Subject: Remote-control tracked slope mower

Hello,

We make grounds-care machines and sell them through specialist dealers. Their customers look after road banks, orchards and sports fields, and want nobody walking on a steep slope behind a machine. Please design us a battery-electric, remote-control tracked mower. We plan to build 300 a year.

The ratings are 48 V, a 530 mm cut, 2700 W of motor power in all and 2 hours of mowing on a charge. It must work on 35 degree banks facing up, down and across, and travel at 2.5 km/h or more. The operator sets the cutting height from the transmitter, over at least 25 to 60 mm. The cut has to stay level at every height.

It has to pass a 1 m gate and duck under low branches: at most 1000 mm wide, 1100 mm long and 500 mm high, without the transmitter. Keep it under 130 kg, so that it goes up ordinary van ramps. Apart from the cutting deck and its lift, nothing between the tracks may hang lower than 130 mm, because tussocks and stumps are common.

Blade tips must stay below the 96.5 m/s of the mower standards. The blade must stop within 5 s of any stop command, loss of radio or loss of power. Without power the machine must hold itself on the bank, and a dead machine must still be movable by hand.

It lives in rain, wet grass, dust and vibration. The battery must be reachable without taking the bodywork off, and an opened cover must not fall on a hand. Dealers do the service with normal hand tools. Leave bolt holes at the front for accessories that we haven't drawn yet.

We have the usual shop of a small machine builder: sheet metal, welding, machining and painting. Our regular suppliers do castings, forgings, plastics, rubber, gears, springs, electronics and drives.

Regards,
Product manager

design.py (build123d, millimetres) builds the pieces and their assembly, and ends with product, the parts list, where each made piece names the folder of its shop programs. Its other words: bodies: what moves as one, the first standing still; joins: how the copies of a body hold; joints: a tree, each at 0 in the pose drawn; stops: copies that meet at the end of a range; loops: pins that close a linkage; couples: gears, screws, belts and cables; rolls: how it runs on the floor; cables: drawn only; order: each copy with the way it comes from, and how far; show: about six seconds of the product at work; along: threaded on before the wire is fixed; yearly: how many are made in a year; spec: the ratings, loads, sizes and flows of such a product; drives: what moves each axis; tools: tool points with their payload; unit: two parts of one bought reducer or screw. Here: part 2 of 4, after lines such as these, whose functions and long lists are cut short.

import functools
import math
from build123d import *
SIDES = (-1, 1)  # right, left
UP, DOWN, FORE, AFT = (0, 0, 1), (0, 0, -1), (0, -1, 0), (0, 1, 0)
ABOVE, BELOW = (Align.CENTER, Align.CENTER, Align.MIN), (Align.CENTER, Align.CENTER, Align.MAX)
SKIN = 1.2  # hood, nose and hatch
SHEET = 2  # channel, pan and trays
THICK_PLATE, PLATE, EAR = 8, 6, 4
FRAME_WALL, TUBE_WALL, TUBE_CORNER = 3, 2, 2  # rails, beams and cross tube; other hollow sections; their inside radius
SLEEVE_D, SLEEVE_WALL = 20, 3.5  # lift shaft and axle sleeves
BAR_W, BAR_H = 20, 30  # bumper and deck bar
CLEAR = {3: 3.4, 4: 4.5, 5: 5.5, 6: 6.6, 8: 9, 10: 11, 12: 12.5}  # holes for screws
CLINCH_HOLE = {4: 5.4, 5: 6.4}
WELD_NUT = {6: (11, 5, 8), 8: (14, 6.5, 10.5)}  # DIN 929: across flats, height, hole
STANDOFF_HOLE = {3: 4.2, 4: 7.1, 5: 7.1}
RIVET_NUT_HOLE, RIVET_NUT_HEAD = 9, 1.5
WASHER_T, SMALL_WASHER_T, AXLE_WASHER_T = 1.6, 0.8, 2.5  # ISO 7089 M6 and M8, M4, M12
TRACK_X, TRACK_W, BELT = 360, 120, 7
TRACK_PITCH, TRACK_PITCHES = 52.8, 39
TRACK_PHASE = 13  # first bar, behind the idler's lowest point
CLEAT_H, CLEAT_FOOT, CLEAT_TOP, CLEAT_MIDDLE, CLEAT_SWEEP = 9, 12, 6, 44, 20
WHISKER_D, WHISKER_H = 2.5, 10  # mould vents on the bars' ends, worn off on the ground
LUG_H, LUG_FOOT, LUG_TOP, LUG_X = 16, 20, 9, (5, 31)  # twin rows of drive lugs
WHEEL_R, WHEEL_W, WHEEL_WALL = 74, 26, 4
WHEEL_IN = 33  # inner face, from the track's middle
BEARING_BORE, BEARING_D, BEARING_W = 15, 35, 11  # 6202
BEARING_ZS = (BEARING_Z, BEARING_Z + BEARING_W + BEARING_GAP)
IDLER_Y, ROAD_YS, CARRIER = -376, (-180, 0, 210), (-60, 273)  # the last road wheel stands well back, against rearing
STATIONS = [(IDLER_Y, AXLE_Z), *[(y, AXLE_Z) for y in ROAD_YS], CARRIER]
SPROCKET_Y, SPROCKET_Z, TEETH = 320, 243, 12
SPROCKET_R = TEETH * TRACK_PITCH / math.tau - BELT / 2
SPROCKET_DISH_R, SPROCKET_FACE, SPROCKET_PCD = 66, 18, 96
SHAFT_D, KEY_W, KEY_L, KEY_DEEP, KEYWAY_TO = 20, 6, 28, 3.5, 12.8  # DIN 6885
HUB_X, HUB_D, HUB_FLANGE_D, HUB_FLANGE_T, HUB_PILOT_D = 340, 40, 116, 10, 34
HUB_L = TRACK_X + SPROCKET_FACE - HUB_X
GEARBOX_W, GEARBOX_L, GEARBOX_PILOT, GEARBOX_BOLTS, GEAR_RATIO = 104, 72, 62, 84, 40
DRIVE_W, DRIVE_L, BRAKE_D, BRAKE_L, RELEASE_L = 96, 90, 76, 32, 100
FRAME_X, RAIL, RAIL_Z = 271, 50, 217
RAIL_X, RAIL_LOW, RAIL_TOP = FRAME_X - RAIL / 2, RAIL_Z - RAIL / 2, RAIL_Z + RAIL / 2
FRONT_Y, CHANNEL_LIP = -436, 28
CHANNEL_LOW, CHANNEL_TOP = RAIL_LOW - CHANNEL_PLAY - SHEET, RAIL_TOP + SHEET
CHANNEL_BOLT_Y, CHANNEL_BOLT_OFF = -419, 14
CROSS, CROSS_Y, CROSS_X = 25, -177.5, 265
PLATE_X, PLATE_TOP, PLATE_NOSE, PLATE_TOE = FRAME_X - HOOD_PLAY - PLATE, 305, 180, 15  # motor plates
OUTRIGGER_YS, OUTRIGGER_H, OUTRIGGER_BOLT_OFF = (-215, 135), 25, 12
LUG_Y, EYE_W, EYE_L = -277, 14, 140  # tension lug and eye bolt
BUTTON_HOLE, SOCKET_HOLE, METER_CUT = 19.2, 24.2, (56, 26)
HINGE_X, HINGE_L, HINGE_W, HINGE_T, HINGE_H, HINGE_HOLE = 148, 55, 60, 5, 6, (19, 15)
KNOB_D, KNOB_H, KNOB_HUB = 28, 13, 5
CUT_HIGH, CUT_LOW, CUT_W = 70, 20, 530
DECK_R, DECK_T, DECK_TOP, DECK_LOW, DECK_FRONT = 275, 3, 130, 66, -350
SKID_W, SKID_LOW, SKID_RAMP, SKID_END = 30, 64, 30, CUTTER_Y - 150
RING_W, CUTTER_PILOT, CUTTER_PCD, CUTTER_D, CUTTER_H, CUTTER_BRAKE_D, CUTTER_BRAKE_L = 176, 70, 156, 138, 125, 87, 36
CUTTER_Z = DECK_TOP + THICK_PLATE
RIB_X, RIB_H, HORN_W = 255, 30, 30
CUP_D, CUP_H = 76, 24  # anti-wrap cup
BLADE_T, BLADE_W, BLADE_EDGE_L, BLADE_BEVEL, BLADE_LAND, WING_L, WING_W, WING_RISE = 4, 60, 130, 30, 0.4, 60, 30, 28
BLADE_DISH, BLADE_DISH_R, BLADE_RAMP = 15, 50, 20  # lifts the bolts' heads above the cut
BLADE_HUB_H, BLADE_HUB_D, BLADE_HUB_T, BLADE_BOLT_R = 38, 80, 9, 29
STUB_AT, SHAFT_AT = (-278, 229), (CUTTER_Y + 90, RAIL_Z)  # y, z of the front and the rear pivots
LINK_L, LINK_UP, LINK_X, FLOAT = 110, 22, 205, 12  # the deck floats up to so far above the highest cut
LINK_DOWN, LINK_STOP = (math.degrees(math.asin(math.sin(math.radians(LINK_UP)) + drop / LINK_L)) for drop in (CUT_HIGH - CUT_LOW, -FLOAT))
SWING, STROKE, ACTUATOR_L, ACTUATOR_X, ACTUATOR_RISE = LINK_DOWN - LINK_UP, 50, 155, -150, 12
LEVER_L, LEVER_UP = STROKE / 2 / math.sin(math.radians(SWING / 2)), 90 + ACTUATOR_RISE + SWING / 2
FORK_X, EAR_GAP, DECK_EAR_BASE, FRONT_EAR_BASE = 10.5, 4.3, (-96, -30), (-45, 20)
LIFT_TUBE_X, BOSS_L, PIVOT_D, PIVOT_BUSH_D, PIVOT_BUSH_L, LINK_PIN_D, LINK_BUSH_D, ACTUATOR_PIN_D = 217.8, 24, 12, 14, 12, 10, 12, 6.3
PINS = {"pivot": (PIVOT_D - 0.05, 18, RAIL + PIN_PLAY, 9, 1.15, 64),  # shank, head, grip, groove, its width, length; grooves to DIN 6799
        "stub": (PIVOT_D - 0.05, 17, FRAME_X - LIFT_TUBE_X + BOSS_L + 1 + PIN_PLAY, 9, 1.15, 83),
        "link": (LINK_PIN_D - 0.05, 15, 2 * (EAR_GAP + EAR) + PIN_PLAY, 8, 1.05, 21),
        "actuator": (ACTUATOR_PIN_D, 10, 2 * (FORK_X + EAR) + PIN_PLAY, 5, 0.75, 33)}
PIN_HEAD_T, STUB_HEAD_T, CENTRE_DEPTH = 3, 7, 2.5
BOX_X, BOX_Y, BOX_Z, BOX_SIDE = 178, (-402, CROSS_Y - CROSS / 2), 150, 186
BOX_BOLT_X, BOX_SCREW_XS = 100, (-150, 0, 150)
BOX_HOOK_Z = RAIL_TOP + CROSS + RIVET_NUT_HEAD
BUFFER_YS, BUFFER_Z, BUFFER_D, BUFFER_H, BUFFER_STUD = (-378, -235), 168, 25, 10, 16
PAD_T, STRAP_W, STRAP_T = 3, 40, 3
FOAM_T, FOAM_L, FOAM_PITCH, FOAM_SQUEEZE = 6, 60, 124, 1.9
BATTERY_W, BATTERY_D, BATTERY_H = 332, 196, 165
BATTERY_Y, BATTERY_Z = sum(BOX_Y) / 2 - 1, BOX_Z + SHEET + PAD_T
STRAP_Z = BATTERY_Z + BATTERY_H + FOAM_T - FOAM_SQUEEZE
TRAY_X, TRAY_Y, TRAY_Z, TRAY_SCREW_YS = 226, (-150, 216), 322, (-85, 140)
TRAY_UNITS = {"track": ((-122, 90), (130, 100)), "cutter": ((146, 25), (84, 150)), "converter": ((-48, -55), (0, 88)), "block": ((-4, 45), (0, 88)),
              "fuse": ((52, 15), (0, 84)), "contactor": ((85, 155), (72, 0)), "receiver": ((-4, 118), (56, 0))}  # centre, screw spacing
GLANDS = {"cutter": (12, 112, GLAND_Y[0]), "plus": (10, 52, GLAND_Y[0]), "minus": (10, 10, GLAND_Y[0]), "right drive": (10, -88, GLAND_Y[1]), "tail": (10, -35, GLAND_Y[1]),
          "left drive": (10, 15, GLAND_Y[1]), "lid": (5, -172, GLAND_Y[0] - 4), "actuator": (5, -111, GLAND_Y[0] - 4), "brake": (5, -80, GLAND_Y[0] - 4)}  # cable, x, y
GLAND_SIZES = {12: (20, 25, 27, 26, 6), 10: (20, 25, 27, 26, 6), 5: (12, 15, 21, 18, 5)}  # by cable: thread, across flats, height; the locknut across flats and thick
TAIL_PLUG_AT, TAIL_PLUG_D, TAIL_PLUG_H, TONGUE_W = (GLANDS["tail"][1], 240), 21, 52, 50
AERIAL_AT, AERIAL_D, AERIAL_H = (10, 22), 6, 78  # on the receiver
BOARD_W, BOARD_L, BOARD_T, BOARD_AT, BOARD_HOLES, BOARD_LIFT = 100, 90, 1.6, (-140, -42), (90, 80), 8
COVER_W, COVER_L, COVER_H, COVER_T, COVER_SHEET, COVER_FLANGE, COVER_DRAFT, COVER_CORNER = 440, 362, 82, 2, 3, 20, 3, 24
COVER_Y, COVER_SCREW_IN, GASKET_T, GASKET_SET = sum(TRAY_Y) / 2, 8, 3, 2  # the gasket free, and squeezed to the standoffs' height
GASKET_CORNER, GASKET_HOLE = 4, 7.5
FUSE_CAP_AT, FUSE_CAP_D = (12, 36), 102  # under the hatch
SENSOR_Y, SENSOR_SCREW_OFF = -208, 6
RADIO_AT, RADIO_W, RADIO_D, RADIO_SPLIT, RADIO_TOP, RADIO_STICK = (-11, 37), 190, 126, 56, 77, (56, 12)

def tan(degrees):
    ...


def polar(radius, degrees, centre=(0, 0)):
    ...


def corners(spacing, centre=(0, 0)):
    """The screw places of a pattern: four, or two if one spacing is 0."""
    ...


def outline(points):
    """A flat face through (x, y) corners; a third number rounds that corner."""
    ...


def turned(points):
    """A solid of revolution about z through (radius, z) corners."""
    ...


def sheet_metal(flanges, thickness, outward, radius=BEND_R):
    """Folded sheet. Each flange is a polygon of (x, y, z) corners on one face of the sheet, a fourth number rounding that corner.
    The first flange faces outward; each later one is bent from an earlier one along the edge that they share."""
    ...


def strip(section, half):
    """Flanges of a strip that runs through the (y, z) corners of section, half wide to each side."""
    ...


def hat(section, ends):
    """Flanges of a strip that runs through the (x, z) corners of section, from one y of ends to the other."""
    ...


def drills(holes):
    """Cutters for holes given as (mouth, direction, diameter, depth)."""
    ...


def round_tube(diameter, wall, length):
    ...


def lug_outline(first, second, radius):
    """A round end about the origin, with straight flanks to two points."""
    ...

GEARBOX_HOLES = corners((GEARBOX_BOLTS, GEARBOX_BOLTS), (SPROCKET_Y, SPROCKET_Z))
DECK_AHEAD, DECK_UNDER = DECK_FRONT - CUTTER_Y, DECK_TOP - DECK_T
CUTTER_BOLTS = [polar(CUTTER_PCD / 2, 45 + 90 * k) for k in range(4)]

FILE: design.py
def make_deck_skid():
    """Drawn in the machine's y and z. It runs down from behind the bar, and carries the deck over humps before the skirt can dig in."""
    nose = (DECK_FRONT + BAR_W + EAR, DECK_UNDER - BAR_H)
    knee = (nose[0] + (nose[1] - SKID_LOW) / tan(SKID_RAMP), SKID_LOW)
    ramp, sole, heel = strip([nose, knee, (SKID_END - SKID_W, SKID_LOW), polar(SKID_W, SKID_RAMP, (SKID_END - SKID_W, SKID_LOW))], SKID_W / 2)
    with BuildPart() as skid:
        add(sheet_metal([sole, ramp, heel], EAR, DOWN, 2 * EAR))
    return skid.part


def make_motor_ring():
    """Square, so that it is welded to both ribs."""
    with BuildPart() as ring:
        with BuildSketch():
            RectangleRounded(RING_W, RING_W, 10)
            Circle(CUTTER_PILOT / 2 + 0.2, mode=Mode.SUBTRACT)
            with Locations(*CUTTER_BOLTS):
                Circle(4, mode=Mode.SUBTRACT)  # M8
        extrude(amount=THICK_PLATE)
    return ring.part


def make_wrap_cup():
    return round_tube(CUP_D, TUBE_WALL, CUP_H)


def make_deck_rib():
    """Two of them lift the motor's lowest mode on the deck well above the blade's 53 Hz. Their horns meet the rails where the float ends."""
    horn = RAIL_LOW - FLOAT - DECK_TOP
    half = [(RIB_X, 0), (RIB_X, horn, 3), (RIB_X - HORN_W, horn, 3), (RIB_X - HORN_W - 20, RIB_H, 10)]
    with BuildPart() as rib:
        with BuildSketch():
            add(outline([*half, *[(-x, *rest) for x, *rest in half[::-1]]]))
        extrude(amount=EAR)
    return rib.part


FRONT_PIN, REAR_PIN = (polar(LINK_L, -LINK_UP, pivot) for pivot in (STUB_AT, SHAFT_AT))


def deck_ear(pin, base):
    """Drawn about its pin, in the machine's y and z."""
    with BuildPart() as ear:
        with BuildSketch():
            add(lug_outline(*[(y, DECK_TOP - pin[1]) for y in base], 13))
            Circle(LINK_PIN_D / 2 + 0.1, mode=Mode.SUBTRACT)
        extrude(amount=EAR)
    return ear.part


def make_deck_ear():
    """It leans back over the deck's round edge."""
    return deck_ear(REAR_PIN, DECK_EAR_BASE)


def make_front_ear():
    return deck_ear(FRONT_PIN, FRONT_EAR_BASE)


def make_blade_hub():
    """Keyed to the motor's 20 mm shaft; two M8 bolts drive the blade."""
    bore = SHAFT_D / 2
    with BuildPart() as hub:
        add(turned([(bore, 0), (BLADE_HUB_D / 2, 0), (BLADE_HUB_D / 2, BLADE_HUB_T), (HUB_D / 2, BLADE_HUB_T), (HUB_D / 2, BLADE_HUB_H - 1), (HUB_D / 2 - 1, BLADE_HUB_H),
                    (bore + 0.5, BLADE_HUB_H), (bore, BLADE_HUB_H - 0.5)]))
        Box(KEYWAY_TO, KEY_W, BLADE_HUB_H, align=(Align.MIN, Align.CENTER, Align.MIN), mode=Mode.SUBTRACT)
        with PolarLocations(BLADE_BOLT_R, 2):
            Cylinder(4, BLADE_HUB_T, align=ABOVE, mode=Mode.SUBTRACT)  # M8
    return hub.part


BLADE_TIP = math.sqrt((CUT_W / 2) ** 2 - (BLADE_W / 2) ** 2)


def blade_blank():
    """The blade before grinding, dished in the middle. It turns clockwise from above; a wing behind each edge lifts the grass."""
    half, fold, foot = BLADE_W / 2, 8, BLADE_DISH_R + BLADE_DISH / tan(BLADE_RAMP)
    y, z = polar(WING_W, WING_RISE, (fold, 0))
    ramp, middle = hat([(foot, 0), (BLADE_DISH_R, BLADE_DISH), (-BLADE_DISH_R, BLADE_DISH)], (-half, half))
    end = [(foot, -half, 0), (BLADE_TIP, -half, 0), (BLADE_TIP, fold, 0), (BLADE_TIP - WING_L, fold, 0), (BLADE_TIP - WING_L - 30, fold, 0, 30), (BLADE_TIP - WING_L - 70, half, 0, 30), (foot, half, 0)]
    wing = [(BLADE_TIP, fold, 0), (BLADE_TIP - 2, y, z, 3), (BLADE_TIP - WING_L + 12, y, z, 12), (BLADE_TIP - WING_L, fold, 0)]
    other = lambda points: [(-p[0], -p[1], *p[2:]) for p in points]
    with BuildPart() as blank:
        add(sheet_metal([middle, ramp, end, wing, other(ramp), other(end), other(wing)], BLADE_T, DOWN, 2.5 * BLADE_T))
        add(drills([((x, 0, BLADE_DISH), UP, d, BLADE_T) for x, d in ((0, SHAFT_D + 0.3), *[(s * BLADE_BOLT_R, 8.4) for s in SIDES])]), mode=Mode.SUBTRACT)
    return blank.part


def make_blade():
    with BuildPart() as blade:
        add(blade_blank())
        for s in SIDES:
            with BuildSketch(Plane.YZ.offset(s * BLADE_TIP)):
                add(outline([(-s * BLADE_W / 2, BLADE_LAND), (-s * (BLADE_W / 2 - BLADE_T / tan(BLADE_BEVEL)), BLADE_T + BLADE_LAND), (-s * BLADE_W / 2, BLADE_T + BLADE_LAND)]))
            extrude(amount=-s * BLADE_EDGE_L, mode=Mode.SUBTRACT)
    return blade.part


# ---- Lift ----

ROD_AT = polar(LEVER_L, LEVER_UP, SHAFT_AT)
ANCHOR_AT = polar(-ACTUATOR_L, ACTUATOR_RISE, ROD_AT)
LIFT_ROOT = SLEEVE_D / 2 + 8


def make_lift_tube():
    """Ties the rear links together; reamed at both ends for flanged bushes."""
    with BuildPart() as tube:
        add(round_tube(SLEEVE_D, SLEEVE_WALL, 2 * LIFT_TUBE_X))
        add(drills([((0, 0, z), way, PIVOT_BUSH_D, PIVOT_BUSH_L + 2) for z, way in ((0, UP), (2 * LIFT_TUBE_X, DOWN))]), mode=Mode.SUBTRACT)
    return tube.part


def make_link_boss():
    """A front link's hub, reamed through for two flanged bushes."""
    return round_tube(SLEEVE_D, (SLEEVE_D - PIVOT_BUSH_D) / 2, BOSS_L)


def make_lift_link():
    """A flat arm along x that slips on the lift tube or on a boss."""
    end = 13
    flank = math.degrees(math.acos((LIFT_ROOT - end) / LINK_L))
    with BuildPart() as link:
        with BuildSketch():
            Circle(LIFT_ROOT)
            with Locations((LINK_L, 0)):
                Circle(end)
            add(outline([polar(LIFT_ROOT, flank), polar(LIFT_ROOT, -flank), polar(end, -flank, (LINK_L, 0)), polar(end, flank, (LINK_L, 0))]))
            Circle(SLEEVE_D / 2 + 0.1, mode=Mode.SUBTRACT)
            with Locations((LINK_L, 0)):
                Circle(LINK_BUSH_D / 2, mode=Mode.SUBTRACT)
        extrude(amount=PLATE)
    return link.part


def make_lift_lever():
    """The deck hangs on the actuator's pin at the slot's end on the x axis. From any cut the slot lets it rise to its stop, and no knock reaches the actuator."""
    end, arc = 10, LINK_DOWN - LINK_STOP + 2
    flank = math.degrees(math.acos((LIFT_ROOT - end) / LEVER_L))
    first, last = polar(LEVER_L, 0), polar(LEVER_L, -arc)
    with BuildPart() as lever:
        with BuildSketch():
            with BuildLine(mode=Mode.PRIVATE) as path:
                CenterArc((0, 0), LEVER_L, -arc, arc)
            SlotArc(path.edge(), 2 * end)
            Circle(LIFT_ROOT)
            add(outline([polar(LIFT_ROOT, flank), polar(end, flank, first), first, last, polar(end, -arc - flank, last), polar(LIFT_ROOT, -arc - flank)]))
            SlotArc(path.edge(), ACTUATOR_PIN_D + 0.2, mode=Mode.SUBTRACT)
            Circle(SLEEVE_D / 2 + 0.1, mode=Mode.SUBTRACT)
        extrude(amount=EAR)
    return lever.part


def make_actuator_ear():
    """Drawn about its pin, in the machine's y and z; a pair is welded behind and under the cross tube."""
    back, under = CROSS_Y + CROSS / 2 - ANCHOR_AT[0], RAIL_TOP - ANCHOR_AT[1]
    with BuildPart() as ear:
        with BuildSketch():
            add(lug_outline((back, under + CROSS - 2), (back, under - 12), 11))
            add(outline([(back - CROSS + 6, under), (back, under), (back, under - 12), (back - CROSS + 6, under - 8, 3)]))
            Circle(ACTUATOR_PIN_D / 2 + 0.1, mode=Mode.SUBTRACT)
        extrude(amount=EAR)
    return ear.part


def pin_shank(kind):
    """The corners of a pin from its head on z = 0 to its tip; an E-clip sits in the groove."""
    shank, _, grip, groove, slot, length = PINS[kind]
    r, centre = shank / 2, CENTRE_DEPTH if length > 3 * shank else 0  # slender pins keep their centre hole
    return [(r, 0), (r, -grip), (groove / 2, -grip), (groove / 2, -grip - slot), (r, -grip - slot), (r, 0.8 - length), (r - 0.8, -length), *[(centre * tan(30), -length)] * bool(centre), (0, centre - length)]


def headed_pin(kind):
    head = PINS[kind][1] / 2
    return turned([(0, PIN_HEAD_T), (head, PIN_HEAD_T), (head, 0), *pin_shank(kind)])


def make_stub_pin():
    """Passes through the rail and carries a front link; its hexagon head shows on the rail's side."""
    flats = PINS["stub"][1] / 2
    with BuildPart() as pin:
        with BuildSketch():
            RegularPolygon(flats, 6, major_radius=False)
        extrude(amount=STUB_HEAD_T)
        add(turned([(flats, STUB_HEAD_T), (flats + 2, STUB_HEAD_T), (flats + 2, STUB_HEAD_T - 2)]), mode=Mode.SUBTRACT)
        add(turned([(0, 0), *pin_shank("stub")]))
    return pin.part


def make_pivot_pin():
    return headed_pin("pivot")


def make_link_pin():
    return headed_pin("link")


def make_actuator_pin():
    return headed_pin("actuator")


# ---- Battery and electronics ----

def make_battery_tray():
    """Bolted under the front channel and hooked over the cross tube; its four corners are welded."""
    under = CHANNEL_LOW - SHEET
    lip, front, floor, rear, hook = strip([(FRONT_Y + 4, under), (BOX_Y[0], under), (BOX_Y[0], BOX_Z), (BOX_Y[1], BOX_Z), (BOX_Y[1], BOX_HOOK_Z), (CROSS_Y + CROSS / 2, BOX_HOOK_Z)], BOX_X)
    sides = [hat([(s * BOX_X, BOX_Z), (s * BOX_X, BOX_SIDE)], BOX_Y)[0] for s in SIDES]
    shift = lambda p, y, z=0: (p[0], p[1] + y, p[2] + z)
    seam = SHEET + 0.5
    sides = [[a, b, shift(b, -4, 4), shift(b, -seam, 7), shift(c, -seam), shift(d, seam), shift(a, seam, 7), shift(a, 4, 4)] for a, b, c, d in sides]
    with BuildPart() as tray:
        add(sheet_metal([floor, front, rear, lip, hook, *sides], SHEET, DOWN))
        add(drills([*[((s * BOX_BOLT_X, CHANNEL_BOLT_Y, under), UP, CLEAR[8], SHEET) for s in SIDES],
                    *[((x, CROSS_Y, BOX_HOOK_Z), UP, CLEAR[6] + 0.4, SHEET) for x in BOX_SCREW_XS],
                    *[((s * BOX_X, y, BUFFER_Z), (-s, 0, 0), CLEAR[8], SHEET) for s in SIDES for y in BUFFER_YS],
                    *[((s * (BOX_X - 14), BOX_Y[1] - 20, BOX_Z), UP, 8, SHEET) for s in SIDES]]), mode=Mode.SUBTRACT)
    return tray.part


def make_battery_pad():
    with BuildPart() as pad:
        with BuildSketch():
            RectangleRounded(BATTERY_W - 20, BATTERY_D - 10, 10)
        extrude(amount=PAD_T)
    return pad.part


def make_battery_strap():
    """Presses the battery on its pad through two blocks of foam."""
    front, rear, top = BATTERY_Y - BATTERY_D / 2 - 1, BATTERY_Y + BATTERY_D / 2 + 1, STRAP_Z
    hook = BOX_HOOK_Z + SHEET
    flanges = strip([(CHANNEL_BOLT_Y - 10, CHANNEL_TOP), (front, CHANNEL_TOP), (front, top), (rear, top), (rear, hook), (CROSS_Y + 10, hook)], STRAP_W / 2)
    with BuildPart() as strap:
        add(sheet_metal([flanges[k] for k in (2, 1, 3, 0, 4)], STRAP_T, DOWN, STRAP_T))
        add(drills([((0, CHANNEL_BOLT_Y, CHANNEL_TOP), UP, CLEAR[6] + 0.4, STRAP_T), ((0, CROSS_Y, hook), UP, CLEAR[6] + 0.4, STRAP_T)]), mode=Mode.SUBTRACT)
    return strap.part


def make_strap_foam():
    """Firm closed-cell foam, drawn free."""
    with BuildPart() as foam:
        with BuildSketch():
            RectangleRounded(STRAP_W, FOAM_L, 3)
        extrude(amount=FOAM_T)
    return foam.part


TRAY_NUTS = [place for centre, spacing in TRAY_UNITS.values() for place in corners(spacing, centre)]
BOARD_POSTS = corners(BOARD_HOLES, BOARD_AT)
COVER_SPAN = (COVER_W - 2 * COVER_SCREW_IN, COVER_L - 2 * COVER_SCREW_IN)
COVER_SCREWS = [*[(k * COVER_SPAN[0] * 0.4, s * COVER_SPAN[1] / 2) for s in SIDES for k in (-1, 0, 1)], *[(s * COVER_SPAN[0] / 2, k * COVER_SPAN[1] * 0.375) for s in SIDES for k in (-1, 0, 1)]]
TRAY_FOOT = RAIL_TOP + RIVET_NUT_HEAD + SHEET


def make_electronics_tray():
    """An aluminium bridge from rail to rail, which also cools the controllers. A tongue at its rear carries the tail loom's socket."""
    toe, (plug_x, plug_y) = RAIL_X + 12, TAIL_PLUG_AT
    flanges = hat([(-toe, TRAY_FOOT), (-TRAY_X, TRAY_FOOT), (-TRAY_X, TRAY_Z), (TRAY_X, TRAY_Z), (TRAY_X, TRAY_FOOT), (toe, TRAY_FOOT)], TRAY_Y)
    flanges[2][2:2] = [(plug_x + s * TONGUE_W / 2, y, TRAY_Z, 6) for s in SIDES for y in (plug_y + TAIL_PLUG_D, TRAY_Y[1])[::s]]
    with BuildPart() as tray:
        add(sheet_metal([flanges[k] for k in (2, 1, 3, 0, 4)], SHEET, UP))
        with BuildSketch(Plane.XY.offset(TRAY_Z)):
            with Locations(*TRAY_NUTS):
                Circle(CLINCH_HOLE[4] / 2)
            with Locations(*BOARD_POSTS):
                Circle(STANDOFF_HOLE[3] / 2)
            with Locations(*[(x, COVER_Y + y) for x, y in COVER_SCREWS]):
                Circle(STANDOFF_HOLE[4] / 2)
            for d, x, y in GLANDS.values():
                with Locations((x, y)):
                    Circle(GLAND_SIZES[d][0] / 2 + 0.1)
            with Locations(TAIL_PLUG_AT):
                Circle(TAIL_PLUG_D / 2 + 0.1)
        extrude(amount=-SHEET, mode=Mode.SUBTRACT)
        add(drills([((s * RAIL_X, y, TRAY_FOOT), DOWN, CLEAR[6] + 0.4, SHEET) for s in SIDES for y in TRAY_SCREW_YS]), mode=Mode.SUBTRACT)
    return tray.part


def cover_form(skin, margin=0):
    """The cover's forming tool on its base plate, grown by a skin."""
    width, length = (size - 2 * (COVER_FLANGE + COVER_T - skin) for size in (COVER_W, COVER_L))
    with BuildPart() as form:
        with BuildSketch(Plane.XY.offset(skin)):
            RectangleRounded(width, length, COVER_CORNER + skin)
        extrude(amount=COVER_H - COVER_T, taper=COVER_DRAFT)
        fillet(form.edges().group_by(Axis.Z)[-1], 8 + skin)
        with Locations((0, 0, skin)):
            Box(COVER_W + 2 * margin, COVER_L + 2 * margin, 10, align=BELOW)
        fillet([e for e in form.edges().group_by(Axis.Z)[2] if abs(e.center().X) < width / 2 + 1 and abs(e.center().Y) < length / 2 + 1], 6 - skin)
    return form.part


FUSE_CAP_HOLE = (FUSE_CAP_AT[0], FUSE_CAP_AT[1] - COVER_Y)


def make_splash_cover():
    """A seamless hood over all the switchgear; radio passes through it, and what the hatch's slots let in runs off."""
    with BuildPart() as cover:
        add(cover_form(COVER_T))
        add(cover_form(0, 5), mode=Mode.SUBTRACT)
        add(drills([*[((x, y, 0), UP, CLEAR[4], COVER_T) for x, y in COVER_SCREWS], ((*FUSE_CAP_HOLE, COVER_H), DOWN, FUSE_CAP_D, COVER_T)]), mode=Mode.SUBTRACT)
    return cover.part


def make_cover_gasket():
    """Closed-cell foam, drawn free."""
    with BuildPart() as gasket:
        with BuildSketch():
            RectangleRounded(COVER_W, COVER_L, GASKET_CORNER)
            RectangleRounded(COVER_W - 2 * COVER_FLANGE, COVER_L - 2 * COVER_FLANGE, COVER_CORNER + COVER_T, mode=Mode.SUBTRACT)
            with Locations(*COVER_SCREWS):
                Circle(GASKET_HOLE / 2, mode=Mode.SUBTRACT)
        extrude(amount=GASKET_T)
    return gasket.part


def make_control_board():
    with BuildPart() as board:
        with BuildSketch():
            Rectangle(BOARD_W, BOARD_L)
            with Locations(*corners(BOARD_HOLES)):
                Circle(1.6, mode=Mode.SUBTRACT)
        extrude(amount=BOARD_T)
    return board.part


# ---- Bought: tracks ----

def track_runs():
    """The cord's way round idler, last road wheel, sprocket and carrier: for each its centre, radius, and the angles at which the cord arrives and leaves."""
    wheels = [(STATIONS[0], WHEEL_R), (STATIONS[3], WHEEL_R), ((SPROCKET_Y, SPROCKET_Z), SPROCKET_R), (CARRIER, WHEEL_R)]
    leaves = [math.degrees(math.atan2(b[1] - a[1], b[0] - a[0]) - math.acos((ra - rb) / math.dist(a, b))) for (a, ra), (b, rb) in zip(wheels, wheels[1:] + wheels[:1])]
    return [(centre, r + BELT / 2, leaves[k - 1], leaves[k - 1] + (leaves[k] - leaves[k - 1]) % 360) for k, (centre, r) in enumerate(wheels)]


def track_pitches():
    """For each pitch, the cord's point, the angle of its outward normal, and the wheel that it lies on, if any."""
    runs, stretches = track_runs(), []
    for k, ((a, ra, _, out), (b, rb, on, off)) in enumerate(zip(runs, runs[1:] + runs[:1])):
        start = polar(ra, out, a)
        stretches.append((math.dist(start, polar(rb, on, b)), lambda s, start=start, out=out: (polar(s, out + 90, start), out, None)))
        stretches.append((math.radians(off - on) * rb, lambda s, b=b, rb=rb, on=on: (polar(rb, on + math.degrees(s / rb), b), on + math.degrees(s / rb), b)))
    loop, places = sum(length for length, _ in stretches), []
    for k in range(TRACK_PITCHES):
        s = (TRACK_PHASE + k * loop / TRACK_PITCHES) % loop
        for length, place in stretches:
            if 0 <= s < length:
                places.append(place(s))
            s -= length
    return places


def belt_side(offset):
    """What the belt encloses, at that offset from its cord."""
    runs = track_runs()
    with BuildSketch() as side:
        with BuildLine():
            for (a, ra, on, off), (b, rb, arrives, _) in zip(runs, runs[1:] + runs[:1]):
                CenterArc(a, ra + offset, on, off - on)
                Line(polar(ra + offset, off, a), polar(rb + offset, arrives, b))
        make_face()
    return side.sketch


def frustum(foot, top):
    """A flat-faced solid between two polygons whose sides run parallel."""
    walls = [(a, b, d, c) for a, b, c, d in zip(foot, foot[1:] + foot[:1], top, top[1:] + top[:1])]
    return Solid(Shell([Face(Wire.make_polygon(points)) for points in (foot, top, *walls)]))


def make_track():
    """Rubber on steel cord, with chevron bars outside and twin drive lugs inside."""
    half, sweep, foot = TRACK_W / 2 - 0.5, CLEAT_SWEEP / 2, BELT / 2
    back = lambda x: sweep - CLEAT_SWEEP * (abs(x) - CLEAT_MIDDLE / 2) / (half - CLEAT_MIDDLE / 2)
    chevron = lambda end, width, z: [(x, back(x) + s * width / 2, z) for s in SIDES for x in (-end, -CLEAT_MIDDLE / 2, CLEAT_MIDDLE / 2, end)[::s]]
    pad = lambda s, inset, length, z: [(s * x, y * length / 2, z) for x, y in ((LUG_X[0] + inset, -1), (LUG_X[1] - inset, -1), (LUG_X[1] - inset, 1), (LUG_X[0] + inset, 1))]
    cleat = frustum(chevron(half, CLEAT_FOOT + 2, foot - 3), chevron(half - 3, CLEAT_TOP, foot + CLEAT_H))
    lugs = [frustum(pad(s, 0, LUG_FOOT + 1, 1.5 - foot), pad(s, 4, LUG_TOP, -foot - LUG_H)) for s in SIDES]
    whiskers = [Pos(s * (half - 5), back(half - 5), foot + CLEAT_H - 1) * Solid.make_cylinder(WHISKER_D / 2, WHISKER_H + 1) for s in SIDES]
    moulded = []
    for (y, z), angle, _ in track_pitches():
        place = Plane((0, y, z), (1, 0, 0), (0, *polar(1, angle))).location
        moulded += [place * feature for feature in (cleat, *lugs, *(whiskers if z > CLEAT_H + BELT + WHISKER_H else ()))]
    with BuildPart() as track:
        with BuildSketch(Plane.YZ):
            add(belt_side(BELT / 2))
            add(belt_side(-BELT / 2), mode=Mode.SUBTRACT)
        extrude(amount=TRACK_W / 2, both=True)
        add(moulded)
        Box(2 * TRACK_W, 2000, 20, align=BELOW, mode=Mode.SUBTRACT)  # the bars flatten on the ground
    return track.part


# ---- Bought: gear motors and cutter motor, along z from the mounting face ----

NOSE_L, SHAFT_END = HUB_X - 3 - PLATE_X, HUB_X + HUB_L - 3 - PLATE_X
DRIVE_END = -GEARBOX_L - DRIVE_L
OUTPUT_BEARING_ZS, ROTOR_BEARING_ZS = (2, NOSE_L - 21), (-GEARBOX_L - 12, DRIVE_END + 2)
DRIVE_KEY_Z, DRIVE_PLUG_Z, DRIVE_PLUG_W = HUB_X - PLATE_X + 3 + KEY_L / 2, -GEARBOX_L - DRIVE_L / 2, 42
CUTTER_SHOULDER, CUTTER_TIP = (CUT_HIGH + BLADE_DISH + high - CUTTER_Z for high in (BLADE_T + BLADE_HUB_H, 1))
CUTTER_KEY_Z, CUTTER_PLUG_Z, CUTTER_FLANGE = CUTTER_SHOULDER - 4 - KEY_L / 2, 90, 10


def ring(bore, outside, width):
    return round_tube(outside, (outside - bore) / 2, width)


def key_seat(z):
    """Room for a parallel key on the +x side of a 20 mm shaft."""
    with BuildPart() as seat:
        with BuildSketch(Plane((SHAFT_D / 2 - KEY_DEEP, 0, z), UP, (1, 0, 0))):
            SlotOverall(KEY_L, KEY_W)
        extrude(amount=KEY_W)
    return seat.part


def wound_stator(bore, outside, length):
    with BuildPart() as stator:
        with BuildSketch():
            Circle(outside / 2)
            Circle(bore / 2, mode=Mode.SUBTRACT)
            with PolarLocations((bore + outside) / 4 - 3, 12):
                Rectangle((outside - bore) / 2 - 4, 3, mode=Mode.SUBTRACT)
        extrude(amount=length)
    return stator.part


def make_gearbox():
    with BuildPart() as case:
        with BuildSketch():
            RectangleRounded(GEARBOX_W, GEARBOX_W, 9)
        extrude(amount=-GEARBOX_L)
        add(turned([(0, 0), (GEARBOX_PILOT / 2, 0), (GEARBOX_PILOT / 2, PLATE), (29, PLATE + 2), (28, NOSE_L - 1), (27, NOSE_L), (0, NOSE_L)]))
        a, b = OUTPUT_BEARING_ZS
        add(turned([(0, -GEARBOX_L), (10, -GEARBOX_L), (10, 6 - GEARBOX_L), (43, 6 - GEARBOX_L), (43, -6), (20, -6), (20, a), (23.5, a), (23.5, a + 12), (20, a + 12), (20, b), (23.5, b),
                    (23.5, b + 12), (20, b + 12), (20, NOSE_L), (0, NOSE_L)]), mode=Mode.SUBTRACT)
        with GridLocations(GEARBOX_BOLTS, GEARBOX_BOLTS, 2, 2):
            Cylinder(4, 20, align=BELOW, mode=Mode.SUBTRACT)  # M8
    return case.part


def make_gearbox_shaft():
    # The output shaft with its planet carrier, without gear teeth
    shoulder = HUB_X - PLATE_X
    with BuildPart() as shaft:
        add(turned([(0, -34), (6.5, -34), (6.5, -60), (40, -60), (40, -10), (12.48, -10), (12.48, shoulder), (SHAFT_D / 2 - 0.01, shoulder), (SHAFT_D / 2 - 0.01, SHAFT_END - 1), (SHAFT_D / 2 - 1, SHAFT_END),
                    (5, SHAFT_END), (5, SHAFT_END - 26), (0, SHAFT_END - 26)]))
        add(key_seat(DRIVE_KEY_Z), mode=Mode.SUBTRACT)
    return shaft.part


def make_shaft_seal():
    """25 x 40 x 7, with its lip drawn free."""
    return turned([(12, 4), (15, 0), (20.1, 0), (20.1, 7), (18, 7), (18, 2), (16, 2), (15, 6), (13.5, 6)])

def make_drive_motor():
    with BuildPart() as case:
        with BuildSketch(Plane.XY.offset(-GEARBOX_L)):
            RectangleRounded(DRIVE_W, DRIVE_W, 22)
            with PolarLocations(DRIVE_W / 2, 4):
                with GridLocations(0, 8, 1, 5):
                    Rectangle(6, 3.5, mode=Mode.SUBTRACT)  # fins
        extrude(amount=-DRIVE_L)
        with Locations((DRIVE_W / 2 + 6, 0, DRIVE_PLUG_Z)):
            Box(20, DRIVE_PLUG_W, 30)  # keyed socket for phases, Hall sensors and brake; it faces either way
        a, b = ROTOR_BEARING_ZS
        add(turned([(0, -GEARBOX_L), (10, -GEARBOX_L), (10, a + 10), (16, a + 10), (16, a), (42, a), (42, b + 10), (16, b + 10), (16, b), (10, b), (10, DRIVE_END), (0, DRIVE_END)]), mode=Mode.SUBTRACT)
    return case.part


def make_drive_rotor():
    return turned([(0, -36), (5.98, -36), (5.98, DRIVE_PLUG_Z + 25), (24.5, DRIVE_PLUG_Z + 25), (24.5, DRIVE_PLUG_Z - 25), (5.98, DRIVE_PLUG_Z - 25), (5.98, DRIVE_END - 20), (0, DRIVE_END - 20)])


def spring_brake(diameter, length):
    """Coil and springs; without current they press the disc on the motor's end."""
    return turned([(30, 0), (diameter / 2, 0), (diameter / 2, -length, 2), (0, -length), (0, -24), (11, -24), (11, -6), (30, -6)])


def make_drive_brake():
    return spring_brake(BRAKE_D, BRAKE_L)


def make_brake_lever():
    """The hand release: pulled until it latches, it frees the track, so that a dead machine can be pushed."""
    inner = BRAKE_D / 2 + 1
    with BuildPart() as lever:
        with BuildSketch(Plane.XY.offset(-BRAKE_L / 2 - 6)):
            Circle(inner + 4)
            Circle(inner, mode=Mode.SUBTRACT)
            with Locations((-6, 0)):
                Rectangle(BRAKE_D, 2 * BRAKE_D, align=(Align.MAX, Align.CENTER), mode=Mode.SUBTRACT)
        extrude(amount=12)
        add(drills([*[((0, s * BRAKE_D / 2, -BRAKE_L / 2), (0, s, 0), 6, 3) for s in SIDES], ((inner + 1, 0, -BRAKE_L / 2), (1, 0, 0), 8, RELEASE_L - inner - 8)]))
        with Locations((RELEASE_L - 10, 0, -BRAKE_L / 2)):
            Sphere(10)
    return lever.part


def make_cutter_brake():
    return spring_brake(CUTTER_BRAKE_D, CUTTER_BRAKE_L)


def make_brake_disc():
    return turned([(5.98, -0.15), (28, -0.15), (28, -5.85), (9, -5.85), (9, -15), (5.98, -15)])


def make_cutter_motor():
    with BuildPart() as case:
        Cylinder(RING_W / 2 - 1, CUTTER_FLANGE, align=ABOVE)
        Cylinder(CUTTER_PILOT / 2, 5, align=BELOW)
        add(turned([(0, 0), (CUTTER_D / 2 - 6, 0), (CUTTER_D / 2 - 6, CUTTER_H, 6), (0, CUTTER_H)]))
        with Locations((0, 0, CUTTER_FLANGE)):
            with PolarLocations(CUTTER_D / 2 - 4, 24):
                Box(8, 3, CUTTER_H - CUTTER_FLANGE - 12, align=ABOVE)  # fins
        with Locations((CUTTER_D / 2 - 2, 0, CUTTER_PLUG_Z)):
            Box(22, 44, 40)  # keyed socket for phases and Hall sensors
        top = CUTTER_H - 18
        add(turned([(0, -5), (13.5, -5), (13.5, 0), (23.5, 0), (23.5, 12), (58, 12), (58, top), (23.5, top), (23.5, top + 12), (14, top + 12), (14, top + 14), (7, top + 14), (7, CUTTER_H), (0, CUTTER_H)]), mode=Mode.SUBTRACT)
        with Locations(*CUTTER_BOLTS):
            Cylinder(CLEAR[8] / 2, CUTTER_FLANGE, align=ABOVE, mode=Mode.SUBTRACT)
    return case.part


def make_cutter_rotor():
    r, top = SHAFT_D / 2 - 0.01, CUTTER_H - 6
    with BuildPart() as rotor:
        add(turned([(0, CUTTER_H + 20), (5.98, CUTTER_H + 20), (5.98, top), (12.48, top), (12.48, 90), (33.5, 90), (33.5, 30), (12.48, 30), (12.48, CUTTER_SHOULDER), (r, CUTTER_SHOULDER),
                    (r, CUTTER_TIP + 0.5), (r - 0.5, CUTTER_TIP), (5, CUTTER_TIP), (5, CUTTER_TIP + 26), (0, CUTTER_TIP + 26)]))
        add(key_seat(CUTTER_KEY_Z), mode=Mode.SUBTRACT)
    return rotor.part


def make_parallel_key():
    with BuildPart() as key:
        with BuildSketch():
            SlotOverall(KEY_L, KEY_W)
        extrude(amount=KEY_W)
        chamfer(key.faces().sort_by(Axis.Z)[0].edges() + key.faces().sort_by(Axis.Z)[-1].edges(), 0.3)
    return key.part


# ---- Bought: lift actuator, along z from its rear pin, which lies along y ----

ACTUATOR_EYE, ACTUATOR_HOLE, ACTUATOR_TUBE, ACTUATOR_OFF, ACTUATOR_GEAR, ACTUATOR_NECK = 20, 6.4, 33, 38, (14, 44), 23


def make_actuator_housing():
    low, high = ACTUATOR_GEAR
    top = ACTUATOR_L - ACTUATOR_NECK
    with BuildPart() as housing:
        with BuildSketch(Plane.XY.offset(low)):
            with Locations((-ACTUATOR_OFF / 2, 0)):
                SlotCenterToCenter(ACTUATOR_OFF, ACTUATOR_OFF + 6)
        extrude(amount=high - low)
        fillet(housing.edges().group_by(Axis.Z)[0] + housing.edges().group_by(Axis.Z)[-1], 2.5)
        Box(ACTUATOR_EYE, ACTUATOR_EYE, low + 2, align=ABOVE)
        Cylinder(ACTUATOR_EYE / 2, ACTUATOR_EYE, rotation=(90, 0, 0))
        Cylinder(ACTUATOR_HOLE / 2, ACTUATOR_EYE, rotation=(90, 0, 0), mode=Mode.SUBTRACT)
        with Locations((-ACTUATOR_OFF * 0.9, 0, low - 5)):
            Cylinder(5, 12)  # cable gland
        add(turned([(0, high), (ACTUATOR_TUBE / 2, high), (ACTUATOR_TUBE / 2, top - 14), (ACTUATOR_TUBE / 2 + 1.5, top - 14), (ACTUATOR_TUBE / 2 + 1.5, top), (0, top)]))  # tube, and cap with the wiper
        with Locations((0, 0, high - 2)):
            Cylinder(ACTUATOR_EYE / 2 + 0.15, ACTUATOR_L, align=ABOVE, mode=Mode.SUBTRACT)
    return housing.part


def make_actuator_motor():
    with BuildPart() as motor:
        with Locations((-ACTUATOR_OFF, 0, ACTUATOR_GEAR[1])):
            Cylinder(17, 58, align=ABOVE)
        fillet(motor.edges().group_by(Axis.Z)[-1], 3)
    return motor.part


def make_actuator_rod():
    r = ACTUATOR_EYE / 2
    with BuildPart() as rod:
        add(turned([(0, ACTUATOR_GEAR[1]), (r, ACTUATOR_GEAR[1]), (r, ACTUATOR_L + r - 2), (r - 2, ACTUATOR_L + r), (0, ACTUATOR_L + r)]))
        with Locations((0, 0, ACTUATOR_L)):
            Cylinder(ACTUATOR_HOLE / 2, 2 * ACTUATOR_EYE, rotation=(90, 0, 0), mode=Mode.SUBTRACT)
    return rod.part


# ---- Bought: electrics, each standing on z = 0 ----

UNIT_FOOT = 3
BATTERY_POSTS = {"plus": (90, 70), "minus": (-40, 70)}
STUD_H, TERMINAL_H = 42, 33


def footed_case(unit, foot, body, radius=3):
    """A case on a base plate with that unit's screw holes."""
    with BuildPart() as case:
        with BuildSketch():
            RectangleRounded(*foot, 4)
            with Locations(*corners(TRAY_UNITS[unit][1])):
                Circle(CLEAR[4] / 2, mode=Mode.SUBTRACT)
        extrude(amount=UNIT_FOOT)
        with BuildSketch():
            RectangleRounded(*body[:2], radius)
        extrude(amount=body[2])
    return case.part


def make_battery():
    with BuildPart() as battery:
        with BuildSketch():
            RectangleRounded(BATTERY_W, BATTERY_D, 8)
        extrude(amount=BATTERY_H)
        fillet(battery.edges().group_by(Axis.Z)[-1], 4)
        with Locations(*[(x, y, BATTERY_H) for x, y in BATTERY_POSTS.values()]):
            Cylinder(11, 10, align=ABOVE)  # keyed sockets
        with Locations(*[(s * 115, -20, BATTERY_H) for s in SIDES]):
            Box(60, 100, 44, mode=Mode.SUBTRACT)  # hand holds
        with Locations(*[(s * 115, -20, BATTERY_H) for s in SIDES]):
            Box(16, 100, 8, align=BELOW)
    return battery.part


TRACK_PLUGS = {"right": (-27, 50), "left": (27, 50), "supply": (0, -50)}  # on the track controller


def make_track_controller():
    return footed_case("track", (144, 114), (110, 88, 32))


def terminal_plug(power, pitch, signal):
    """A keyed plug with a row of screw terminals, so many for power and so many fine ones; wires enter from above, under a hood."""
    width = power * pitch + signal * 3.5 + 2
    with BuildPart() as plug:
        with BuildSketch(Plane.XZ):
            add(outline([(-width / 2, 0), (width / 2, 0), (width / 2, 16), (17, TERMINAL_H - UNIT_FOOT), (-17, TERMINAL_H - UNIT_FOOT), (-width / 2, 16)]))
        extrude(amount=6, both=True)
        add(drills([*[((width / 2 - 1 - (k + 0.5) * pitch, 6, 9), FORE, 5, 3) for k in range(power)], *[((1 - width / 2 + (k + 0.5) * 3.5, 6, 9), FORE, 2.5, 3) for k in range(signal)]]), mode=Mode.SUBTRACT)
    return plug.part


def make_track_terminals():
    """Three phases; five cores of the Hall sensors and two of the brake."""
    return terminal_plug(3, 7.62, 7)


def make_supply_terminals():
    """Plus and minus; two speeds, enable and their ground."""
    return terminal_plug(2, 10.16, 4)


def make_cutter_controller():
    with BuildPart() as controller:
        add(footed_case("cutter", (96, 164), (72, 126, 36)))
        with Locations((0, 0, 36)):
            with GridLocations(8, 0, 9, 1):
                Box(2.5, 120, 12, align=ABOVE)  # fins
        with Locations(*[(0, s * 69, UNIT_FOOT) for s in SIDES]):
            Box(64, 12, 20, align=ABOVE)  # motor terminals and signal plug in front, supply terminals behind
    return controller.part


def make_converter():
    with BuildPart() as converter:
        add(footed_case("converter", (30, 100), (72, 72, 24)))
        with Locations((0, 0, 24)):
            with GridLocations(8, 0, 8, 1):
                Box(2.5, 66, 8, align=ABOVE)
    return converter.part


BLOCK_STUDS = {"minus": (14, -29), "cutter return": (-3, -29), "track return": (-20, -29), "plus": (14, 29), "cutter": (22, -6), "track": (-22, -6)}
BLOCK_PLUG = (-16, 29)


def make_distribution_block():
    with BuildPart() as block:
        add(footed_case("block", (40, 100), (64, 76, 26)))
        with Locations((0, 0, 26)):
            with Locations(*BLOCK_STUDS.values()):
                Cylinder(4, STUD_H - 26, align=ABOVE)
            with Locations((0, -6)):
                with GridLocations(17, 0, 2, 1):
                    Box(12, 16, 8, align=ABOVE)  # the controllers' fuses
            with Locations((0, 12)):
                with GridLocations(14, 0, 3, 1):
                    Box(11, 4, 12, align=ABOVE)  # blade fuses: charge, key line, meter
            with Locations(BLOCK_PLUG):
                Box(26, 16, 18, align=ABOVE)  # keyed plug of the tail loom and the converter
    return block.part


def make_main_fuse():
    with BuildPart() as fuse:
        add(footed_case("fuse", (28, 96), (28, 70, 26)))
        with Locations((0, 0, 26)):
            Box(20, 26, 9, align=ABOVE)
            with GridLocations(0, 50, 1, 2):
                Cylinder(4, STUD_H - 26, align=ABOVE)
    return fuse.part


def make_contactor():
    with BuildPart() as contactor:
        add(footed_case("contactor", (84, 30), (54, 54, 52), 26))
        with Locations((0, 0, 52)):
            Box(3, 40, 16, align=ABOVE)  # barrier
            with GridLocations(28, 0, 2, 1):
                Cylinder(4, 13, align=ABOVE)
    return contactor.part


def make_receiver():
    """Its rod aerial rises inside the splash cover toward the hatch's slots, which are over half a wave long."""
    with BuildPart() as receiver:
        add(footed_case("receiver", (66, 16), (42, 28, 15)))
        with Locations((AERIAL_AT[0], 0, 9)):
            Cylinder(AERIAL_D / 2 - 0.5, AERIAL_AT[1], rotation=(-90, 0, 0), align=ABOVE)
        with Locations((*AERIAL_AT, 5)):
            Cylinder(AERIAL_D / 2, AERIAL_H - 5, align=ABOVE)
    return receiver.part


SENSOR_L, SENSOR_H = 32, 17
SENSOR_X = FRAME_X - 3 - SENSOR_L / 2


def make_lid_sensor():
    """Senses the lid's steel side with its +x face."""
    with BuildPart() as sensor:
        Box(SENSOR_L, SENSOR_H, SENSOR_H, align=ABOVE)
        with Locations(*[(s * SENSOR_SCREW_OFF + RAIL_X - SENSOR_X, 0) for s in SIDES]):
            Cylinder(CLEAR[3] / 2, SENSOR_H, align=ABOVE, mode=Mode.SUBTRACT)
    return sensor.part


def make_power_button():
    with BuildPart() as button:
        add(turned([(0, 3.5), (7.25, 3.5, 0.8), (7.25, 2), (10.2, 2), (11, 1.2), (11, 0), (9.5, 0), (9.5, -16), (8.5, -16), (8.5, -30), (0, -30)]))
        with Locations((0, 0, -30)):
            with GridLocations(4.75, 0, 3, 1):
                Box(0.5, 2.8, 7, align=BELOW)
    return button.part


def make_battery_meter():
    with BuildPart() as meter:
        with BuildSketch():
            RectangleRounded(METER_CUT[0] + 6, METER_CUT[1] + 6, 2)
        extrude(amount=3)
        with Locations((0, 0, 3)):
            Box(46, 17, 1.2, mode=Mode.SUBTRACT)  # window
        Box(METER_CUT[0] - 0.4, METER_CUT[1] - 0.4, 20, align=BELOW)
        for s in SIDES:
            with BuildSketch(Plane.XZ):
                add(outline([(s * (METER_CUT[0] / 2 - 0.3), -SKIN), (s * (METER_CUT[0] / 2 + 0.6), -SKIN), (s * (METER_CUT[0] / 2 - 0.3), -9)]))  # barbs
            extrude(amount=5, both=True)
    return meter.part


def make_charge_socket():
    """With its sprung cap shut."""
    with BuildPart() as socket:
        with BuildSketch():
            RectangleRounded(32, 36, 5)
        extrude(amount=3)
        add(turned([(0, 13), (14.5, 13, 3), (14.5, 0), (12, 0), (12, -16), (10, -16), (10, -26), (0, -26)]))
        with Locations((0, 16, 3)):
            Box(18, 8, 9, align=ABOVE)  # the cap's hinge
        with Locations((0, -17, 8)):
            Box(10, 9, 3, align=ABOVE)  # its finger tab
    return socket.part


def cable_gland(d):
    """With its dome nut tightened on a cable of that diameter."""
    size, flats, high = GLAND_SIZES[d][:3]
    bore, r = d / 2 + 0.1, flats / 2
    with BuildPart() as gland:
        add(turned([(bore, -8), (size / 2, -8), (size / 2, 0), (r - 0.1, 0), (r - 0.1, 1), (size / 2 + 0.4, 1), (size / 2 + 0.4, high - 10), (r - 0.5, high - 10), (r - 0.5, high, r / 3), (bore, high)]))
        for z, thick in ((1, high / 5), (high / 5 + 2, high / 3)):
            with Locations((0, 0, z)):
                add(hexagon(flats, thick, size))
    return gland.part


def gland_nut(d):
    size, _, _, flats, thick = GLAND_SIZES[d]
    return hexagon(flats, thick, size)


def make_tail_socket():
    r = TAIL_PLUG_D / 2
    return turned([(0, 3), (8, 3), (8, 14), (11, 14), (11, 3), (14.5, 3), (14.5, 0), (r, 0), (r, -10), (9, -10), (9, -22, 2), (0, -22)])


def make_tail_plug():
    """Its ring locks on the socket by a quarter turn."""
    return turned([(0, 3), (7.9, 3), (7.9, 14), (11.1, 14), (11.1, 4), (14.5, 4), (14.5, 22, 1), (11.5, 22), (11.5, TAIL_PLUG_H, 3), (0, TAIL_PLUG_H)])


def make_fuse_cap():
    """Its lip snaps under the cover's top."""
    r = FUSE_CAP_D / 2
    return turned([(0, 3), (r + 4, 3, 2), (r + 4, 0), (r, 0), (r, -COVER_T), (r + 1.5, -COVER_T), (r - 1, -COVER_T - 3), (r - 4, -COVER_T - 3), (r - 4, 1), (0, 1)])


def make_battery_buffer():
    """Bonded to its stud's plate; the round edge leads the battery in."""
    return turned([(0, SHEET), (BUFFER_D / 2, SHEET), (BUFFER_D / 2, BUFFER_H, 3), (0, BUFFER_H)])


def make_buffer_stud():
    with BuildPart() as stud:
        Cylinder(BUFFER_D / 2, SHEET, align=ABOVE)
        add(shank(8, BUFFER_STUD))
    return stud.part


def make_transmitter_base():
    half = RADIO_W / 2
    with BuildPart() as base:
        with BuildSketch():
            RectangleRounded(RADIO_W - 2, RADIO_D - 2, 21)
        extrude(amount=RADIO_SPLIT)
        with BuildSketch(Plane.XZ):
            for s in SIDES:
                add(outline([(s * 61, -1), (s * (half + 5), -1), (s * (half + 5), 40), (s * 66, 30, 20)]))  # finger scoops
        extrude(amount=RADIO_D, both=True, mode=Mode.SUBTRACT)
        with Locations((0, 0, 20)):
            with GridLocations(RADIO_W - 22, RADIO_D - 34, 2, 2):
                Cylinder(3.5, 24, align=ABOVE, mode=Mode.SUBTRACT)  # screw wells
    return base.part


def make_transmitter_top():
    """A guard handle arches outward over each stick."""
    front, rear, low = -RADIO_D / 2, RADIO_D / 2, RADIO_TOP - 4
    with BuildPart() as handle:
        with BuildSketch(Plane.XZ):
            add(outline([(14, low), (14, RADIO_TOP), (38, RADIO_TOP + 1, 20), (65, 131, 42), (107, 127, 9), (103, 108, 8), (71, 108, 22), (64, low)]))
        extrude(amount=RADIO_D, both=True)
        with BuildSketch():
            add(outline([(0, front + 0.5), (110, front + 0.5, 10), (110, rear - 0.5, 24), (0, rear - 0.5)]))
            add(outline([(-1, front + 9), (86, front + 9, 12), (86, rear - 9, 16), (-1, rear - 9)]), mode=Mode.SUBTRACT)
        extrude(amount=140, mode=Mode.INTERSECT)
        with Locations(*[(96, y, 104.5) for y in (-24, -6, 12, 30)]):
            Cylinder(8, 30, rotation=(0, 90, 0), mode=Mode.SUBTRACT)  # finger grooves
    with BuildPart() as top:
        with BuildSketch(Plane.XY.offset(RADIO_SPLIT)):
            RectangleRounded(RADIO_W, RADIO_D, 22)
        extrude(amount=RADIO_TOP - RADIO_SPLIT)
        fillet(top.edges().group_by(Axis.Z)[-1], 3)
        add(handle.part)
        mirror(about=Plane.YZ)
        with BuildSketch(Plane.XY.offset(RADIO_SPLIT + 9)):
            with GridLocations(86, RADIO_D, 2, 2):
                RectangleRounded(42, 11, 5)  # strap lugs
        extrude(amount=4)
    return top.part


def make_transmitter_stick():
    return turned([(0, 0), (13, 0), (11, 4), (2.5, 6), (2.5, 12), (6, 13), (6, 27), (4, 29), (5.5, 33), (0, 33)])


# ---- Bought: hinges, knob, bearings and fasteners ----

HEXAGON = {6: (10, 4, 5.2, 7), 8: (13, 5.3, 6.8, 9.2), 10: (16, 6.4, 8.4, 11.6), 12: (18, 7.5, 10.8, 14.4)}  # across flats, head, nut, lock nut
BUTTON_HEAD = {5: (9.5, 2.75, 3), 6: (10.5, 3.3, 4), 8: (14, 4.4, 5)}  # diameter, height, key
PAN_HEAD = {3: (5.6, 2.4), 4: (8, 3.1)}
CLINCH_BODY = {4: (7.9, 2), 5: (8.7, 2)}
INNER_RING_D = 21.4


def hinge_leaf(way, knuckles):
    """The pin lies along x; the leaf's back is HINGE_H below it."""
    r, pitch = HINGE_H - 0.5, HINGE_L / 5
    with BuildPart() as leaf:
        with BuildSketch(Plane.XY.offset(-HINGE_H)):
            add(outline([(-HINGE_L / 2, way * (r + 0.3)), (HINGE_L / 2, way * (r + 0.3)), (HINGE_L / 2, way * HINGE_W / 2, 4), (-HINGE_L / 2, way * HINGE_W / 2, 4)]))
        extrude(amount=HINGE_T)
        for k in knuckles:
            with Locations(((k - 2) * pitch, 0, 0)):
                Cylinder(r, pitch - 0.15, rotation=(0, 90, 0))
            with Locations(((k - 2) * pitch, way * (r + 1.4) / 2, -HINGE_H)):
                Box(pitch - 0.15, r - 0.6, HINGE_T, align=ABOVE)
        with Locations(*[(s * HINGE_HOLE[1], way * HINGE_HOLE[0], HINGE_T - HINGE_H) for s in SIDES]):
            CounterSinkHole(CLEAR[5] / 2, 5.6, counter_sink_angle=90)
    return leaf.part


def make_fixed_leaf():
    with BuildPart() as leaf:
        add(hinge_leaf(1, (0, 2, 4)))
        Cylinder(3, HINGE_L - 1, rotation=(0, 90, 0))
    return leaf.part


def make_moving_leaf():
    with BuildPart() as leaf:
        add(hinge_leaf(-1, (1, 3)))
        Cylinder(3.03, HINGE_L, rotation=(0, 90, 0), mode=Mode.SUBTRACT)
    return leaf.part


def make_star_knob():
    """The stud's head shows in a recess of its face."""
    r = KNOB_D / 2
    with BuildPart() as knob:
        with BuildSketch(Plane.XY.offset(KNOB_HUB)) as star:
            Circle(r)
            with PolarLocations(r + 1.8, 7):
                Circle(4.2, mode=Mode.SUBTRACT)
            fillet(star.vertices(), 1.7)
        extrude(amount=KNOB_H - KNOB_HUB)
        fillet(knob.edges().group_by(Axis.Z)[-1], 1)
        Cylinder(6.5, KNOB_HUB, align=ABOVE)
        add(turned([(0, 0), (3.5, 0), (3.5, KNOB_H - 4), (7.5, KNOB_H - 4), (7.5, KNOB_H), (0, KNOB_H)]), mode=Mode.SUBTRACT)
    return knob.part


def make_knob_stud():
    with BuildPart() as stud:
        add(turned([(0, KNOB_H - 4), (3.5, KNOB_H - 4), (3.5, 0), (3, 0), (3, -15.4), (2.4, -16), (0, -16)]))
        with Locations((0, 0, KNOB_H - 4)):
            add(hexagon(10, 3))
    return stud.part


def make_bearing_outer_ring():
    """With its balls and both seals, which lie 0.4 under the faces."""
    inner, land, outer, w = INNER_RING_D / 2 + 0.05, BEARING_D / 2 - 2.3, BEARING_D / 2, BEARING_W
    return turned([(inner, 0.4), (land, 0.4), (land, 0), (outer - 0.4, 0), (outer, 0.4), (outer, w - 0.4), (outer - 0.4, w), (land, w), (land, w - 0.4), (inner, w - 0.4)])


def e_clip(groove, outside, thickness):
    """DIN 6799, open toward -x."""
    with BuildPart() as clip:
        with BuildSketch():
            Circle(outside / 2)
            Circle(groove / 2, mode=Mode.SUBTRACT)
            add(outline([(0, groove * 0.42), (-groove * 0.3, groove * 0.42), (-outside / 2, outside * 0.32), (-outside / 2, -outside * 0.32), (-groove * 0.3, -groove * 0.42), (0, -groove * 0.42)]), mode=Mode.SUBTRACT)
        extrude(amount=thickness)
    return clip.part


def flanged_bush(bore, outside, length, flange):
    """As pressed in; it is sold oversize for an H7 seat. The flange, 1 thick, seats on z = 0."""
    return turned([(bore / 2, 1), (flange / 2, 1), (flange / 2, 0), (outside / 2, 0), (outside / 2, 1.8 - length), (outside / 2 - 0.45, 1 - length), (bore / 2, 1 - length)])


def make_eye_bolt():
    """DIN 444 LB M12: the eye's axis is z, the shank points along x."""
    with BuildPart() as bolt:
        Cylinder(12.5, EYE_W)
        Cylinder(6, EYE_L, rotation=(0, 90, 0), align=ABOVE)
        Cylinder(6.1, EYE_W, mode=Mode.SUBTRACT)
    return bolt.part


def shank(d, length):
    return turned([(0, 0), (d / 2, 0), (d / 2, 0.1 * d - length), (0.4 * d, -length), (0, -length)])


def hexagon(flats, height, bore=0):
    """A hexagon on z = 0 with its corners chamfered."""
    r = flats / 2
    with BuildPart() as part:
        with BuildSketch():
            RegularPolygon(r, 6, major_radius=False)
        extrude(amount=height)
        add(turned([(bore / 2, 0), (0.98 * r, 0), (1.2 * r, 0.13 * r), (1.2 * r, height - 0.13 * r), (0.98 * r, height), (bore / 2, height)]), mode=Mode.INTERSECT)
    return part.part


@functools.cache
def hex_bolt(d, length):
    with BuildPart() as bolt:
        add(hexagon(*HEXAGON[d][:2]))
        add(shank(d, length))
    return bolt.part


@functools.cache
def hex_nut(d):
    return hexagon(HEXAGON[d][0], HEXAGON[d][2], d)


@functools.cache
def lock_nut(d):
    flats, _, nut, high = HEXAGON[d]
    with BuildPart() as part:
        add(hex_nut(d))
        add(turned([(d / 2, nut), (0.47 * flats, nut), (0.4 * flats, high), (d / 2, high)]))
    return part.part


def socket_screw(head, top, key, d, length):
    with BuildPart() as screw:
        add(turned(head))
        add(shank(d, length))
        with BuildSketch(Plane.XY.offset(top)):
            RegularPolygon(key / 2, 6, major_radius=False)
        extrude(amount=-0.55 * key, mode=Mode.SUBTRACT)
    return screw.part


@functools.cache
def button_screw(d, length):
    across, high, key = BUTTON_HEAD[d]
    return socket_screw([(0, 0), (across / 2, 0), (across / 2, 0.15 * high), (0.36 * across, high, high), (0, high)], high, key, d, length)


def cap_screw_m8(length):
    return socket_screw([(0, 0), (6.5, 0), (6.5, 7.2), (5.8, 8), (0, 8)], 8, 6, 8, length)


def countersunk_screw_m5(length):
    return socket_screw([(0, 0), (5.6, 0), (2.5, -3.1), (0, -3.1)], 0, 3, 5, length)


@functools.cache
def pan_screw(d, length):
    across, high = PAN_HEAD[d]
    with BuildPart() as screw:
        add(turned([(0, 0), (across / 2, 0), (across / 2, high, 0.55 * high), (0, high)]))
        add(shank(d, length))
        with Locations(Location((0, 0, high)), Location((0, 0, high), (0, 0, 90))):
            Box(d, 0.2 * d, high, mode=Mode.SUBTRACT)
    return screw.part


@functools.cache
def clinch_nut(d):
    across, high = CLINCH_BODY[d]
    return turned([(d / 2, -0.9), (CLINCH_HOLE[d] / 2, -0.9), (CLINCH_HOLE[d] / 2, 0), (across / 2, 0), (across / 2, high), (d / 2, high)])


def weld_nut(d):
    return hexagon(*WELD_NUT[d][:2], d)


def make_rivet_nut():
    """M6; the bulge that setting raises behind the wall is left off"""
    return turned([(3.2, RIVET_NUT_HEAD), (6.5, RIVET_NUT_HEAD), (6.5, 0), (4.45, 0), (4.45, -14), (3, -14), (3, -7.5), (3.2, -7.5)])


# ---- Places ----

def at(x, y, z, way=UP, x_dir=None):
    """A piece's origin there, its z along way; its x points up if its z lies level."""
    return Plane((x, y, z), x_dir or (UP if way[2] == 0 else (1, 0, 0)), way).location


def across(side, x, y, z, way=1, x_dir=UP):
    """On that side of the machine, x from its middle, pointing outward (1) or inward (-1)."""
    return at(side * x, y, z, (side * way, 0, 0), x_dir)


def upright(x, thickness, y=0, z=0, x_dir=AFT):
    """A plate that stands along the machine, its middle at x."""
    return at(x - thickness / 2, y, z, (1, 0, 0), x_dir)


def lifted(places, z):
    return [place * Pos(0, 0, z) for place in places]


def copies(piece, places):
    return [place * piece for place in places]


AXLES = [(side, y, z) for side in SIDES for y, z in STATIONS]
WHEELS = [across(side, TRACK_X + way * WHEEL_IN, y, z, way) for side, y, z in AXLES for way in (1, -1)]  # outer, inner
BEARINGS = [place * Pos(0, 0, z) for place in WHEELS for z in BEARING_ZS]
AXLE_FACE = BEARING_ZS[1] + BEARING_W + AXLE_WASHER_T
DRIVES = [across(side, PLATE_X, SPROCKET_Y, SPROCKET_Z) for side in SIDES]
LUG_ANGLE = next(angle for _, angle, wheel in track_pitches() if wheel == (SPROCKET_Y, SPROCKET_Z))
SPROCKET_WAY = (0, *polar(1, LUG_ANGLE + 30))  # a pocket meets a lug
SHAFTS = [across(side, PLATE_X, SPROCKET_Y, SPROCKET_Z, 1, SPROCKET_WAY) for side in SIDES]
SPROCKETS = lifted(SHAFTS, TRACK_X - PLATE_X)
SPROCKET_BOLTS = [place * Pos(*spot, SPROCKET_FACE) for place in SPROCKETS for spot in [(0, 0), *[polar(SPROCKET_PCD / 2, 90 * k) for k in range(4)]]]
GEARBOX_SCREWS = [across(side, PLATE_X + PLATE, y, z) for side in SIDES for y, z in GEARBOX_HOLES]
BEAM_BOLTS = [(side * TRACK_X + s * OUTRIGGER_BOLT_OFF, y) for side in SIDES for y in OUTRIGGER_YS for s in SIDES]
CHANNEL_BOLTS = [(side * RAIL_X + s * CHANNEL_BOLT_OFF, CHANNEL_BOLT_Y) for side in SIDES for s in SIDES]
